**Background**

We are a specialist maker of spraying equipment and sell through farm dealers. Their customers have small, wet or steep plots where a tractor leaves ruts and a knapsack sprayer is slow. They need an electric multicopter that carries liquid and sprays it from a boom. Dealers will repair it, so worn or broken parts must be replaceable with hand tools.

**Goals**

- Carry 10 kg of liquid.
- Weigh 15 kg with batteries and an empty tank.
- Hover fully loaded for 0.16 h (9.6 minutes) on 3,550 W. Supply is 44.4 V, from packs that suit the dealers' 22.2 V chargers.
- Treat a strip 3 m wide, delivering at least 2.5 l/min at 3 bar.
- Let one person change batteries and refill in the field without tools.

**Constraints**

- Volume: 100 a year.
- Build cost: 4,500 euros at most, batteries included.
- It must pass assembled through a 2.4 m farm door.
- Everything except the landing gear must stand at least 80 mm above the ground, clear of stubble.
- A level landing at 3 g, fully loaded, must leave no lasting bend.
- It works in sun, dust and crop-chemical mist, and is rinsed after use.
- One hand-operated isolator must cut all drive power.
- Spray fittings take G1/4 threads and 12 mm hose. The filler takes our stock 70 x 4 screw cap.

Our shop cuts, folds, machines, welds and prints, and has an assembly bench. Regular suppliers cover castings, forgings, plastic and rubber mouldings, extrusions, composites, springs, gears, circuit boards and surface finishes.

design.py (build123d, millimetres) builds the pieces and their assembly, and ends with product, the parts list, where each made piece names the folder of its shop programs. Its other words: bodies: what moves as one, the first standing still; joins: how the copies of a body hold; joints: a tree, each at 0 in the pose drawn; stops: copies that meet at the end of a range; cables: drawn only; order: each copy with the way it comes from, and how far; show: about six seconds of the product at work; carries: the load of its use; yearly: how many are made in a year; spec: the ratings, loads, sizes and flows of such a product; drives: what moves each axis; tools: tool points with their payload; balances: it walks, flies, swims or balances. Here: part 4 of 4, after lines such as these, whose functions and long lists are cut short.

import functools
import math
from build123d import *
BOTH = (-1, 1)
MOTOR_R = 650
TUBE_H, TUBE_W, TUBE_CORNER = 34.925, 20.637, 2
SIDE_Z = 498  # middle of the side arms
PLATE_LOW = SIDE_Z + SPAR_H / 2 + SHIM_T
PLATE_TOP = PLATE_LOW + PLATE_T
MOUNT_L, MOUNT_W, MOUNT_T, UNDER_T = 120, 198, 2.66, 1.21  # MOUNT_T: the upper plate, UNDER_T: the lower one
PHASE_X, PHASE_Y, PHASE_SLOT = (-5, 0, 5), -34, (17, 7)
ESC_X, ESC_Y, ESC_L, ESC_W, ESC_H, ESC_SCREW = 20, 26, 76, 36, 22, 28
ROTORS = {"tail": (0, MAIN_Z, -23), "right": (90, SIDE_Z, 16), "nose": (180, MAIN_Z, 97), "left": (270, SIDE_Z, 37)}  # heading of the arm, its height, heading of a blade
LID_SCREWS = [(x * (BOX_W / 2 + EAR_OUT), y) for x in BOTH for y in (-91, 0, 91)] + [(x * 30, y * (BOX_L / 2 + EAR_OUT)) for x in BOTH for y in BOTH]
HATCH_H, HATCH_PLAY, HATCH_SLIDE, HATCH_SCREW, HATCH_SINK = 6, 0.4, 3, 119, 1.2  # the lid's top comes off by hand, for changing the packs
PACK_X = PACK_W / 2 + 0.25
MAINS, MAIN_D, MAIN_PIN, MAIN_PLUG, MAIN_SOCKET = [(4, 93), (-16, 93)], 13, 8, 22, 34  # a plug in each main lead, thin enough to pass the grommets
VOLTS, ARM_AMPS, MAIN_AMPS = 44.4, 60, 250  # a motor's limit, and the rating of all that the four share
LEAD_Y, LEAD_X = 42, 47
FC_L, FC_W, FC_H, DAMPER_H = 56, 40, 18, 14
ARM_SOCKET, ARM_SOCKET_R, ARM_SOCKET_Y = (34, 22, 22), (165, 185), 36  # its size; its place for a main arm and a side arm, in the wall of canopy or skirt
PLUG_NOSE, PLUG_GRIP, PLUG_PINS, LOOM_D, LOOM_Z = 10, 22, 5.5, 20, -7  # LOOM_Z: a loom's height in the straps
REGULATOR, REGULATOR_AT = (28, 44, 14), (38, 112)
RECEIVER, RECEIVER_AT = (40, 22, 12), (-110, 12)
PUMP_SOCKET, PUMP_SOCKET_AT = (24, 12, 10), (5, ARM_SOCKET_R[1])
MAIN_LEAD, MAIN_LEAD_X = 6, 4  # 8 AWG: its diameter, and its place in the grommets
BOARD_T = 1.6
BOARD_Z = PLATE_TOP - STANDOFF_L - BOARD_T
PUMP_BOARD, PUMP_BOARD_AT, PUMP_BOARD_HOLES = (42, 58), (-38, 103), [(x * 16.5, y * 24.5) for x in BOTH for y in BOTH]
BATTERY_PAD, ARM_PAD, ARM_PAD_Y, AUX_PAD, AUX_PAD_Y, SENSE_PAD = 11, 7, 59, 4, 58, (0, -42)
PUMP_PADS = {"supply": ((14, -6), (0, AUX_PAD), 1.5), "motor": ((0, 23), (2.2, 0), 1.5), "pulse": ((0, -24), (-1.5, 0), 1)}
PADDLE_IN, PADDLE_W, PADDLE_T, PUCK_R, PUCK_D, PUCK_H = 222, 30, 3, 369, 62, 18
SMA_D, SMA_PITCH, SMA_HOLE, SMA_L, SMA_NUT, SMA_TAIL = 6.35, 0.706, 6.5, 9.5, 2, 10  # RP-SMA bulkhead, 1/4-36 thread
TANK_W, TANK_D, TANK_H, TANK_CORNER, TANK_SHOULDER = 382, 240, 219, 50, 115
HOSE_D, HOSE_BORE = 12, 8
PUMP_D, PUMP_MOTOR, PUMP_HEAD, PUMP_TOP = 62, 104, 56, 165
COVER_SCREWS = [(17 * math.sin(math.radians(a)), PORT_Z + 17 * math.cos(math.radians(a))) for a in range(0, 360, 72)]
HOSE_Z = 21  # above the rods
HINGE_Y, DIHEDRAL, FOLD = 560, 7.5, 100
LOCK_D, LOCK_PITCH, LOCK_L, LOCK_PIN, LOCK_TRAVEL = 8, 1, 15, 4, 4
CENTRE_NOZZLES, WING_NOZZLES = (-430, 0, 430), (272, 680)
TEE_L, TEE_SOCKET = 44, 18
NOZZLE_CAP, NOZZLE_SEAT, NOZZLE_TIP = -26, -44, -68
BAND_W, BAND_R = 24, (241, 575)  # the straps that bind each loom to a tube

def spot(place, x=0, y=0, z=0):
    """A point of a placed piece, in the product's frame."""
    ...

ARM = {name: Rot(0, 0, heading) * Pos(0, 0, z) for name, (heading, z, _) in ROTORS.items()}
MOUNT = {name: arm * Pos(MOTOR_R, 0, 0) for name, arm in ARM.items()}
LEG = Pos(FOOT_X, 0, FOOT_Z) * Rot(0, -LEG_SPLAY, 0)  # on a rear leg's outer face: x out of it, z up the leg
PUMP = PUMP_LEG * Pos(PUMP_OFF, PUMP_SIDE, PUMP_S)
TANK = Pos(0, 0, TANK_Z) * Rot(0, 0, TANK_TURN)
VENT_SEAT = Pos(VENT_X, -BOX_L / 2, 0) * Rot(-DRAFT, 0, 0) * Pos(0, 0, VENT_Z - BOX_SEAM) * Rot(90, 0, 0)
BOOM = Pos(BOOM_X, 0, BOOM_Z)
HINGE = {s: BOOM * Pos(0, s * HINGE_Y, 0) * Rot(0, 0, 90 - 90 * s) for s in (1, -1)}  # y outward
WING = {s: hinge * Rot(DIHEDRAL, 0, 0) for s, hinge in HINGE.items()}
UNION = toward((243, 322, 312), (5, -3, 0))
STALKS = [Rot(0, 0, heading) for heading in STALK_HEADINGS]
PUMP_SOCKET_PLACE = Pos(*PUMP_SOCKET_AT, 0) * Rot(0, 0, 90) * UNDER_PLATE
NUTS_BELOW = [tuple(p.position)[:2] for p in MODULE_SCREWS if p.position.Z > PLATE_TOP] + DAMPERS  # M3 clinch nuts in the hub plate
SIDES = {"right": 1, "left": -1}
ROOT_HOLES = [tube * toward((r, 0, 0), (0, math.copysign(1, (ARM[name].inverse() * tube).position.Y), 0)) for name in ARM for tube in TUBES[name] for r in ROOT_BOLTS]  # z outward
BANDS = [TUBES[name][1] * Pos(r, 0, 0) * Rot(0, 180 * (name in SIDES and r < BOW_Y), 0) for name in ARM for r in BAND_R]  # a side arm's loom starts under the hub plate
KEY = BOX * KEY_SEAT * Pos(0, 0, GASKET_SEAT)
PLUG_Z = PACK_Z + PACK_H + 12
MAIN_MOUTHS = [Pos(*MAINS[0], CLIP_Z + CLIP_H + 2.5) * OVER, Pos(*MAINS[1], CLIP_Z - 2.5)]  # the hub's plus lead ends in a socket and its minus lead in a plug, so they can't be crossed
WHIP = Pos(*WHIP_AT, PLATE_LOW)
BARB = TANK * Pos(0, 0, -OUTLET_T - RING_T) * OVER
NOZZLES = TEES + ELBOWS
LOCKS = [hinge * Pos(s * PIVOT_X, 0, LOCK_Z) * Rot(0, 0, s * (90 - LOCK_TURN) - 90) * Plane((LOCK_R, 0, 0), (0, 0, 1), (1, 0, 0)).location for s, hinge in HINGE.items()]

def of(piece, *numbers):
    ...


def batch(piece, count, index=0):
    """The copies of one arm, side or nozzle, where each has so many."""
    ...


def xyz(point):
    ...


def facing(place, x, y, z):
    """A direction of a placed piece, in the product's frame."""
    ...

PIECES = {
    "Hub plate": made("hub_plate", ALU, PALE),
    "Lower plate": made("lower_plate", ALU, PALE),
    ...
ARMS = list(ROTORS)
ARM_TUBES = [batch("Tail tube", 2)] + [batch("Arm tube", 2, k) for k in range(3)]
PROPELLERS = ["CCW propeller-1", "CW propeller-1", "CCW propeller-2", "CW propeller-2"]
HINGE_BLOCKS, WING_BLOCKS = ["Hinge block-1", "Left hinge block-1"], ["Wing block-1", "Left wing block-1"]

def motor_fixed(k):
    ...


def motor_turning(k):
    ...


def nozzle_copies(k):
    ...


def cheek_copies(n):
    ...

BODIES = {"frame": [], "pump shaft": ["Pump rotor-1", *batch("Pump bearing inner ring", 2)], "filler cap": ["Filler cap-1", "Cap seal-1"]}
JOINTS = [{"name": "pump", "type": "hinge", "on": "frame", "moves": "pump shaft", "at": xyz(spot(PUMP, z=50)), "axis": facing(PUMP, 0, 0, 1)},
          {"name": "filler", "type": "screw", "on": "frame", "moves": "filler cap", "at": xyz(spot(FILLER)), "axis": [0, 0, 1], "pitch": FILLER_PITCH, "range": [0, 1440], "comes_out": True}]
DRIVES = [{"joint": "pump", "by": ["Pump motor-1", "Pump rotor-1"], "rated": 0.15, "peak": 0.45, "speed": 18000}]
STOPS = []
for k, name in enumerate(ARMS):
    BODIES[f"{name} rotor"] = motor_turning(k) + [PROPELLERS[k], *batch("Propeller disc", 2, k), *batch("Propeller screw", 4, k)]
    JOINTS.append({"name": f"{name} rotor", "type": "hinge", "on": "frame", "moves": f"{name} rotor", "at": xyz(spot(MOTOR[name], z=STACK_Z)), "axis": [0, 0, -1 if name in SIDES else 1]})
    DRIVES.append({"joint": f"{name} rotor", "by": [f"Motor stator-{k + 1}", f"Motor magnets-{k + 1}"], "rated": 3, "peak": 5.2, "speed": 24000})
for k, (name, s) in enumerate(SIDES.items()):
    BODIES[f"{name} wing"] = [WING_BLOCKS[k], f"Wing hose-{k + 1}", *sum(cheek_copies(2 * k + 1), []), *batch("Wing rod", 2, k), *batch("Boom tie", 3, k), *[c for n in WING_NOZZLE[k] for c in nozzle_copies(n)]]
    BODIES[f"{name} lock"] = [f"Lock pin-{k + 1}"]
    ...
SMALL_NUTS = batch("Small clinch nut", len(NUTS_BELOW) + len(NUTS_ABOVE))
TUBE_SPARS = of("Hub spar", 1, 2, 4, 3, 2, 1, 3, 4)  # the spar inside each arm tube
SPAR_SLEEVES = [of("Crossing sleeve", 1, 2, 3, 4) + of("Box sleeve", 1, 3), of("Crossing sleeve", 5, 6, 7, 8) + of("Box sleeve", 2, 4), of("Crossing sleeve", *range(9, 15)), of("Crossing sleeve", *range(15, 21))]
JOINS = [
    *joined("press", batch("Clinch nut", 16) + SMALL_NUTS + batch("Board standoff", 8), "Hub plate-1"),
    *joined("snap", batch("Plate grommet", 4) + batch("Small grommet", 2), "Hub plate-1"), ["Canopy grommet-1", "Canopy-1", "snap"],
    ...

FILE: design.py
def lead(d, colour, start, leaving, *between, end, arriving, place=Location()):
    """A lead on the frame from one terminal to another; between them it runs smoothly through the points."""
    points = [Vector(p) for p in (start, *[p[:3] for p in between], end)]
    ways = [leaving, *[p[3] if len(p) > 3 else (b - p[:3]).normalized() + (Vector(p[:3]) - a).normalized() for a, p, b in zip(points, between, points[2:])], arriving]
    return {"d": d, "finish": colour, "through": [["frame", xyz(spot(place, *p)), facing(place, *Vector(way).normalized())] for p, way in zip(points, ways)]}


UPWARD, DOWNWARD, XP, XN, YP, YN = (0, 0, 1), (0, 0, -1), (1, 0, 0), (-1, 0, 0), (0, 1, 0), (0, -1, 0)
POLES_OF = {1: "red rubber", -1: "black rubber"}
PADS, FC_Z, SLEEVE = BOARD_Z + BOARD_T, PLATE_TOP + DAMPER_H + FC_H / 2, "#d6cfba plastic"
ABOVE, BELOW = PLATE_TOP + ARM_SOCKET[2] / 2, PLATE_LOW - ARM_SOCKET[2] / 2  # heights of the arm sockets
ESC_Z = (ESC_H - TUBE_H) / 2
LOOM_WAYS = {"tail": [(400, 45, -20)], "nose": [(400, 45, -42)], **dict.fromkeys(SIDES, [(335, 46, 0), (450, 48, -9)])}  # between the straps; the side looms pass 5 above the leg bows


def pump_pad(name, side=0):
    x, y = PUMP_PADS[name][0]
    return PUMP_BOARD_AT[0] + x, PUMP_BOARD_AT[1] + y + side, PADS


# Supply rails
#   44.4 V, 80 A hovering and 242 A at the peak: two 6S packs in series, 8 AWG, through the loop key (the isolator; pulled, it cuts every drive) and the two main plugs to the power board
#     each rotor motor, 60 A at the peak: 12 AWG pair from the board to its arm socket, the arm's plug and loom to its 80 A speed controller, three phase leads; the loom also carries the throttle pulse
#     as on other multirotors these have no fuse, whose opening would drop the craft: each speed controller limits its own current
#   24 V, 5 A: pump regulator, fed through a 5 A fuse on the power board; pump board (5 A fuse, MOSFET), pump socket and plug, two-core lead to the pump motor and its pressure switch, 2.5 A
#   5 V, 3 A: flight regulator, fed through a 3 A fuse on the power board; flight controller, and from it the receiver, both satellite pucks and the pulses to the speed controllers and the pump board
#   The power board's divider gives the flight controller the pack voltage. There are no brakes, encoders or fans; the transmitter's stop switch disarms the motors.
CABLES = [  # the box's leads are made on the bench and part from the hub's at the main plugs
    lead(MAIN_LEAD, POLES_OF[-1], (PACK_X - 8, 0, PLUG_Z + 14), UPWARD, (0, 0, PLUG_Z + PACK_X + 6), end=(8 - PACK_X, 0, PLUG_Z + 14), arriving=DOWNWARD),
    lead(MAIN_LEAD, POLES_OF[1], (PACK_X + 8, 0, PLUG_Z + 14), UPWARD, (41, 25, 698, YP), (40, 50, 673, DOWNWARD), (39, 50, 640, DOWNWARD), end=spot(KEY, 6, 0, -28), arriving=YP),
    lead(MAIN_LEAD, POLES_OF[1], spot(KEY, -6, 0, -28), YN, (26, 56, 636, UPWARD), (24, 52, 680, UPWARD), (14, 72, 704), end=spot(MAIN_MOUTHS[0], z=-MAIN_PLUG), arriving=DOWNWARD),
    lead(MAIN_LEAD, POLES_OF[-1], (-PACK_X - 8, 0, PLUG_Z + 14), UPWARD, (-36, 28, 702), (-22, 66, 702), end=spot(MAIN_MOUTHS[1], z=MAIN_SOCKET), arriving=DOWNWARD),
    *[lead(MAIN_LEAD, colour, spot(mouth, z=MAIN_SOCKET if s > 0 else -MAIN_PLUG), DOWNWARD, (s * MAIN_LEAD_X, 67, 595, (0, -6, -1)), (s * MAIN_LEAD_X, LEAD_Y, 573, DOWNWARD), (s * MAIN_LEAD_X, LEAD_Y, 516, DOWNWARD),
           end=(s * BATTERY_PAD, LEAD_Y, PADS), arriving=DOWNWARD) for mouth, (s, colour) in zip(MAIN_MOUTHS, POLES_OF.items())],
]
for name, (heading, z, _) in ROTORS.items():
    turn, side = Rot(0, 0, heading), z == SIDE_Z
    inner, outer, high = ARM_SOCKET_R[side] - ARM_SOCKET[0] / 2, ARM_SOCKET_R[side] + ARM_SOCKET[0] / 2 + PLUG_GRIP, BELOW if side else ABOVE
    for s, colour in POLES_OF.items():
        y = s * ARM_PAD
        way = [(ARM_PAD_Y, y, PADS), UPWARD, (ARM_PAD_Y + 17, y, high, XP), (128, y, high, XP)] if side else [(LEAD_X, y, PADS), UPWARD, (LEAD_X, y, 519, UPWARD), (LEAD_X + 15, y + 6, 534, (3, 2, 0)), (105, y + 30, 531)]
        CABLES.append(lead(4, colour, *way, end=(inner, ARM_SOCKET_Y + s * PLUG_PINS, high), arriving=XP, place=turn))
    throttle = [(FC_W / 2, 0, FC_Z), XP, (LEAD_Y - 6.5, 0, 519, DOWNWARD), (LEAD_Y + 8, 0, high, XP), (128, 0, high, XP)] if side else [(FC_L / 2, 0, FC_Z), XP, (62, 6, 538), (105, 30, 532)]
    CABLES.append(lead(1.8, "white plastic", *throttle, end=(inner, ARM_SOCKET_Y, high), arriving=XP, place=turn))
    held = [(BAND_R[0] + BAND_W / 2, ARM_SOCKET_Y, high - z, XP), *LOOM_WAYS[name], *[(BAND_R[1] + s * BAND_W / 2, ARM_SOCKET_Y, LOOM_Z, XP) for s in BOTH]]
    CABLES.append(lead(LOOM_D, SLEEVE, (outer, ARM_SOCKET_Y, high - z), XP, *held, end=(MOTOR_R + ESC_X - ESC_L / 2, ESC_Y + 6, ESC_Z), arriving=XP, place=ARM[name]))
    CABLES += [lead(3.5, "black rubber", (x, ESC_Y - ESC_W / 2, ESC_Z), YN, (x, PHASE_Y + 16, ESC_Z, YN), (x, PHASE_Y, ESC_Z + 16, UPWARD), end=(x, PHASE_Y, TUBE_H / 2 + MOUNT_T + 2.5), arriving=UPWARD, place=MOUNT[name]) for x in PHASE_X]
for s, colour in POLES_OF.items():
    x, y = REGULATOR_AT
    CABLES += [lead(2.2, colour, (x + s * AUX_PAD, side * AUX_PAD_Y, PADS), UPWARD, end=(x + s * AUX_PAD, side * (y - REGULATOR[1] / 2), 506), arriving=(0, side, 0)) for side in BOTH]
    CABLES.append(lead(2.2, colour, (x - REGULATOR[0] / 2, pump_pad("supply", s * AUX_PAD)[1], 505), XN, (0, pump_pad("supply", s * AUX_PAD)[1], 504), (-14, pump_pad("supply", s * AUX_PAD)[1], 503, XN), end=pump_pad("supply", s * AUX_PAD), arriving=DOWNWARD))
CABLES += [
    lead(2.4, "black rubber", (24, -98, 505), XN, (14, -86, 503), (12, -58, 502), (4.5, -44, 517, UPWARD), end=(8, -FC_W / 2, FC_Z + 2), arriving=YP),  # 5 V
    lead(1.8, "white plastic", (*SENSE_PAD, PADS), UPWARD, (-4.5, -44, 517, UPWARD), end=(-8, -FC_W / 2, FC_Z + 2), arriving=YP),  # pack voltage
    lead(1.8, "white plastic", (-FC_L / 2, 6, FC_Z - 3), XN, (-40, 1, 520, DOWNWARD), (-39, 14, 503), (-38, 66, 503, YP), end=pump_pad("pulse"), arriving=DOWNWARD),  # pump pulse
    lead(2.4, "black rubber", (RECEIVER_AT[0] + RECEIVER[0] / 2, RECEIVER_AT[1], 524), XP, (-62, 15, 536), end=(-FC_L / 2, 10, FC_Z), arriving=XP),  # receiver
    lead(2, "black rubber", (RECEIVER_AT[0] - 14, RECEIVER_AT[1] + RECEIVER[1] / 2, 525), YP, (-122, 35, 529), (-111, 41, 530), (-103.5, 41, 517, DOWNWARD), (-120, 35, 499), (-174, 34, 495, XN),
         end=spot(WHIP, z=-SMA_TAIL), arriving=UPWARD),  # antenna coax
    *[lead(3, "black rubber", spot(STALKS[0], PUCK_R - PUCK_D / 2, 0, 510), facing(STALKS[0], *XN), *[tuple(spot(STALKS[0], *p)) for p in ((295, 8, 506), (235, 20, 507), (190, 24, 510), (130, 38, 503))],
           (106.2, -42.8, 517, UPWARD), (92, -34, 539), (56, -17, 541), end=(FC_L / 2, -15, FC_Z + 5), arriving=XN, place=Rot(0, 0, a)) for a in (0, 180)],  # satellite pucks
    lead(4, "black rubber", pump_pad("motor"), UPWARD, (-24, 138, 500), (-4, 150, 499), end=spot(PUMP_SOCKET_PLACE, -PUMP_SOCKET[0] / 2, 0, PUMP_SOCKET[2] / 2), arriving=YP),
    lead(5, "black rubber", spot(PUMP_SOCKET_PLACE, PUMP_SOCKET[0] / 2 + PLUG_GRIP, 0, PUMP_SOCKET[2] / 2), YP, (3, 238, 493), (-14, 246, 470), (-55, 256, 456), (-100, 268, 432), (-156, 284, 352), (-160, 255, 226), (-185, 238, 166), (-240, 238, 148),
         end=spot(PUMP, 0, PUMP_D / 2, 8), arriving=YP),  # pump
    *[{"d": HOSE_D, "finish": "clear", "through": [["frame", xyz(spot(BOOM, 0, s * (CENTRE_NOZZLES[2] + TEE_L), HOSE_Z)), [0, s, 0]],
                                                   [f"{name} wing", xyz(spot(WING[s], 0, WING_NOZZLES[0] - TEE_L, HOSE_Z)), facing(WING[s], *YP)]]} for name, s in SIDES.items()],
]


def put(copies, way=UPWARD, travel=60, place=Location()):
    return {"put": [copies] if isinstance(copies, str) else copies, "from": facing(place, *way), "travel": travel}


def group(name, *steps):
    return {"group": name, "steps": list(steps)}


def first(*copies):
    return {"put": list(copies)}


def wound(copies, how="wound"):
    return [{"put": [copy], "in_place": how} for copy in copies]


def spar_steps(n, way):
    """One spar gets its sleeves on the bench."""
    ends = [t for t, spar in enumerate(TUBE_SPARS) if spar == f"Hub spar-{n}"]
    return [group(f"spar {n}", first(f"Hub spar-{n}"), put(SPAR_SLEEVES[n - 1], way, 40), *[put(batch("Root sleeve", 2, t), UPWARD, 30, ROOT_HOLES[2 * t]) for t in ends]),
            put(f"Spar shim-{n}", way, 40), put(f"@spar {n}", way)]


def arm_steps(k, name):
    """One arm, built on the bench, slid on its spars up to the shims, and bolted. The rivets place the tubes, and the bolts the clamps."""
    arm, tubes, n = ARM[name], ARM_TUBES[k], k + 1
    away = DOWNWARD if name in SIDES else UPWARD
    sides = [(YN, 0), (YP, 1)]
    return [
        group(f"{name} controller", first(f"Lower motor plate-{n}"), put(f"Speed controller-{n}"), put(batch("Controller screw", 2, k), DOWNWARD)),
        group(f"{name} arm", first(*motor_fixed(k), *motor_turning(k)), put(f"Upper motor plate-{n}", DOWNWARD), put(batch("Motor screw", 4, k), DOWNWARD), put(tubes, DOWNWARD), put(batch("Mount rivet", 4, k)),
              put(batch("Tube plug", 2, k), XP, place=arm), put(batch("Clamp bolt", 8, k)), put(batch("Tube clamp", 8, k), DOWNWARD), put(f"@{name} controller", DOWNWARD), put(batch("Clamp nut", 8, k), DOWNWARD)),
        put(f"@{name} arm", XP, 120, arm), put(batch("Root bracket", 2, k), away),
        *[step for way, j in sides for step in (put(batch("Root nut", 2, 2 * k + j), away, 40), put(batch("Root bolt", 2, 2 * k + j), way, 45, arm))],  # each bolt is run into its nut
    ]


def nozzle_steps(k):
    place, (head, upper, lower, nipple, washer, body, strainer, gasket, tip, cap) = NOZZLES[k], nozzle_copies(k)
    return [group(f"nozzle head {k + 1}", first(head), put(nipple, DOWNWARD, 20, place)), put(upper, UPWARD, 20, place), put(f"@nozzle head {k + 1}", UPWARD, 40, place),
            *[put(copy, DOWNWARD, 30, place) for copy in (lower, washer, body, strainer, gasket, tip)],
            {**put(cap, DOWNWARD, 50, place), "turn": {"at": xyz(spot(place)), "axis": facing(place, *UPWARD), "angle": 90}}]


def cheek_steps(n):
    return [put(copies, XN, 20) for copies in cheek_copies(n)]


def hinge_steps(k, name, s):
    n = k + 1
    return [group(f"{name} wing", first(WING_BLOCKS[k]), *cheek_steps(2 * k + 1), put(batch("Wing rod", 2, k), YP, place=WING[s])),
            *cheek_steps(2 * k), put(f"@{name} wing", YP, 80, HINGE[s]), put(f"Pivot screw-{n}", UPWARD, 50), put(f"Pivot nut-{n}", DOWNWARD, 20),
            put(f"Plunger nut-{n}", UPWARD, 20), put([f"Lock body-{n}", f"Lock pin-{n}"], UPWARD, 30, LOCKS[k])]


ORDER = [
    first("Hub plate-1"), put(batch("Clinch nut", 8) + SMALL_NUTS[:len(NUTS_BELOW)], DOWNWARD, 20), put(batch("Clinch nut", 8, 1) + SMALL_NUTS[len(NUTS_BELOW):] + batch("Board standoff", 8), UPWARD, 30),
    put(batch("Plate grommet", 4) + batch("Small grommet", 2), UPWARD, 20), put(batch("Damper", 4), UPWARD, 20),
    put(of("Arm socket", 2, 4) + ["Pump regulator-1", "Flight regulator-1", "Pump socket-1", "Antenna socket-1"] + batch("Stalk bracket", 2), DOWNWARD, 40), put(of("Module screw", 3, 4, 7, 8, 9, 10, 11, 12, 15, 16), DOWNWARD, 30),
    put(batch("Stalk screw", 4) + ["Antenna nut-1"], UPWARD, 20), put(batch("Stalk nut", 4), DOWNWARD, 20), put(["Power board-1", "Pump board-1"], DOWNWARD, 30), put(batch("Board screw", 8), DOWNWARD, 20),
    *spar_steps(3, DOWNWARD), *spar_steps(4, DOWNWARD), *spar_steps(1, UPWARD), *spar_steps(2, UPWARD), put(batch("Spar washer", 4) + batch("Crossing washer", 4), UPWARD, 20), put(batch("Spar bolt", 4)),
    put(batch("Crossing bolt", 4), UPWARD, 90), put(batch("Crossing washer", 4, 1), DOWNWARD, 20), put(batch("Crossing nut", 4), DOWNWARD, 20),
    group("lower deck", first("Lower plate-1"), put(batch("Tank post", 4), DOWNWARD, 20), put(batch("Post screw", 4), UPWARD, 20)),
    put("@lower deck", DOWNWARD), put(batch("Lower plate bolt", 8), DOWNWARD),
    put(of("Arm socket", 1, 3) + ["Receiver-1", "Flight controller-1", "Radio antenna-1"]), put(of("Module screw", 1, 2, 5, 6, 13, 14) + batch("Damper screw", 4)),
    put(batch("Antenna paddle", 2), UPWARD, 30), put(batch("Paddle screw", 4), UPWARD, 30), put(batch("Paddle nut", 4), DOWNWARD, 20), put(batch("Satellite puck", 2), UPWARD, 30),
    *[step for k, name in enumerate(ARMS) for step in arm_steps(k, name)],
    put("Hub skirt-1", DOWNWARD, 80), put(batch("Skirt screw", 4), DOWNWARD),
    group("canopy", first("Canopy-1"), put("Canopy grommet-1", UPWARD, 20)), put("@canopy", UPWARD, 110),
    *[put(f"Arm plug-{k + 1}", XP, 25, arm) for k, arm in enumerate(ARM.values())], put("Pump plug-1", YP, 25), *wound(batch("Arm strap", len(BANDS))),
    group("box", first("Box base-1"), put(batch("Lid insert", len(LID_SCREWS)), UPWARD, 20), put("Box grommet-1", UPWARD, 20), put("Key gasket-1", UPWARD, 20, KEY),
          put(["Key socket-1", "Loop key-1"], UPWARD, 40, KEY), put(batch("Socket screw", 2), UPWARD, 40, KEY), put(batch("Socket nut", 2), DOWNWARD, 20, KEY), put("Main socket-2", YN, 20)),
    put("@box", UPWARD, 80), put(batch("Box washer", 4), UPWARD, 100), put(batch("Box bolt", 4), UPWARD, 150),
    {"put": ["Main socket-1"], "path": [[0, -25, 0], [0, 0, 90]]}, put("Main plug-1", UPWARD, 30), {"put": ["Main plug-2"], "path": [[0, 0, -16], [0, -25, 0], [0, 0, 90]]},
    *[step for k, name in enumerate(SIDES) for step in (group(f"{name} legs", first(f"{name.title()} leg bow-1"), put(batch("Bow dowel", 2, k), UPWARD, 20)), put(f"@{name} legs", DOWNWARD))],
    put(batch("Saddle pad", 4)), put(batch("Leg saddle", 4)), put(batch("Saddle screw", 16)),
    group("outlet", first("Outlet barb-1"), put("Outlet seal-1", UPWARD, 20), put("Tank strainer-1", UPWARD, 20)),
    group("tank", first("Tank-1"), put(batch("Tank sleeve", 4), UPWARD, 30), put("Outlet boss-1", DOWNWARD, 20), put("Filler neck-1", UPWARD, 20), put("@outlet", DOWNWARD, 50), put(["Filler cap-1", "Cap seal-1"], UPWARD, 30)),
    put("@tank", DOWNWARD, 120), put(batch("Tank washer", 4), DOWNWARD, 40), put(batch("Tank bolt", 4), DOWNWARD, 50),
    put("Pump plate-1", XP, 30, PUMP), put(batch("Pump plate bolt", 2), XP, 30, PUMP), put(batch("Pump plate nut", 2), XN, 20, PUMP),
    group("pump", first(*[f"Pump {part}-1" for part in ("motor", "rotor", "diaphragm", "head")], "Pressure switch-1", *batch("Pump foot", 4), *batch("Pump bearing outer ring", 2), *batch("Pump bearing inner ring", 2)),
          put(batch("Pump cover screw", len(COVER_SCREWS)), XP, 20, PUMP), put(batch("Switch screw", 2), UPWARD, 30, PUMP)),
    put("@pump", XP, 60, PUMP), put(batch("Foot washer", 4), XP, 80, PUMP), put(batch("Foot bolt", 4), XP, 80, PUMP), put(batch("Foot nut", 4), XN, 20, PUMP),
    put(batch("Boom lug", 4), XP, 30, LEG), put(batch("Lug bolt", 4), XP, 40, LEG), put(batch("Lug nut", 4), XN, 20, LEG),
    *[group(f"jaw {k + 1}", first(jaw), put(batch("Jaw insert", 2, k), UPWARD, 20)) for k, jaw in enumerate(batch("Boom bracket", 2))],
    *[step for k, s in enumerate(SIDES.values()) for step in (put(f"@jaw {k + 1}", (0, s, 0), 30), put(batch("Bracket washer", 2, k), (0, s, 0), 30),
                                                              put(batch("Bracket bolt", 2, k), (0, s, 0), 30), put(batch("Bracket nut", 2, k), (0, -s, 0), 30))],
    group("boom", first(HINGE_BLOCKS[0]), put(batch("Centre rod", 2), YN), put(HINGE_BLOCKS[1], YN)),
    put("@boom", UPWARD, 40), put(batch("Boom cap", 2), UPWARD, 30), put("Feed plate-1", DOWNWARD, 30), put("Feed saddle-1", UPWARD, 30), put(batch("Cap screw", 6), UPWARD, 50),
    put(["Feed tee-1", *batch("Tee collet", 3)], XN, 30), put(batch("Tee bolt", 2), XN, 45), put(batch("Tee nut", 2), XP, 20),
    *[step for k, (name, s) in enumerate(SIDES.items()) for step in hinge_steps(k, name, s)],
    *[step for k in range(len(NOZZLES)) for step in nozzle_steps(k)],
    # Hoses are bent into place by hand and pushed home
    put("Hose ferrule-1", DOWNWARD, 30), *wound(["Suction hose-1", "Pressure hose-1"], "threaded"), put(["Hose union-1", *batch("Union collet", 2)], UPWARD, 25, UNION),
    *wound(["Feed hose-1", "Left centre hose-1", "Inner centre hose-1", "Outer centre hose-1", *batch("Wing hose", 2)], "threaded"), *wound(batch("Boom tie", 6), "tied"),
    put(batch("Battery pad", 2), UPWARD, 100), put("Box gasket-1", UPWARD, 40),
    group("lid", first("Box lid-1"), put("Hatch insert-1", UPWARD, 20), put("Box vent-1", UPWARD, 20, VENT_SEAT)), put("@lid", UPWARD, 60), put(batch("Lid screw", len(LID_SCREWS)), UPWARD, 100),
    # The packs go in through the lid's mouth, as they do before each flight
    *[{"put": [pack], "path": [[0, 0, 70], [0, 9, 0], [0, 0, 110]]} for pack in batch("Battery pack", 2)], *wound(batch("Battery strap", 2)), put(batch("Pack plug", 2), UPWARD, 90),
    put("Hatch screw retainer-1", UPWARD, 20), {"put": ["Box hatch-1"], "path": [[0, HATCH_SLIDE, 0], [0, 0, 30]]}, put("Hatch screw-1", UPWARD, 20),
    put(of("Propeller disc", 1, 3, 5, 7), UPWARD, 30), put(PROPELLERS, UPWARD, 30), put(of("Propeller disc", 2, 4, 6, 8), UPWARD, 30), put(batch("Propeller screw", 16), UPWARD, 40),
]


def both_sides(joint, value, seconds):
    return {"move": {f"{name} {joint}": value for name in SIDES}, "seconds": seconds}


product = {
    "name": "Crop-spraying quadcopter",
    "yearly": 100,
    "pieces": PIECES,
    "bodies": BODIES,
    "joins": JOINS,
    "joints": JOINTS,
    "stops": STOPS,
    "drives": DRIVES,
    "tools": [{"on": "Tank-1", "at": xyz(spot(TANK, z=TANK_SHOULDER)), "payload_kg": 10}],
    "carries": [{"on": ["Tank-1"], "newtons": 100}],
    "balances": True,
    "cables": CABLES,
    "order": ORDER,
    "show": [*[step for angle in (FOLD, 0) for step in (both_sides("lock", LOCK_TRAVEL, 0.2), both_sides("fold", angle, 1), both_sides("lock", 0, 0.2))],
             {"move": {"pump": 2160, **{f"{name} rotor": 1800 for name in ARMS}}, "seconds": 3.5, "steady": True}],
    "spec": {"grams": 15000,
             "volts": VOLTS, "watts": 3550, "run_hours": 0.16,
             "loads": [{"on": "Tank-1", "newtons": 300, "way": [0, 0, -1]},  # the payload and the packs in a landing at 3 g
                       *[{"on": pack, "newtons": 55, "way": [0, 0, -1]} for pack in batch("Battery pack", 2)],
                       *[{"on": f"Motor base-{n}", "newtons": 140, "way": [0, 0, 1]} for n in (1, 2)]],  # the peak thrust of a rotor
             "flows": [{"of": "water", "bar": 3, "in": xyz(spot(BARB, z=-4)), "out": xyz(spot(nozzle, z=NOZZLE_TIP + 6)), "bore": 1} for nozzle in NOZZLES[:3]]},
}
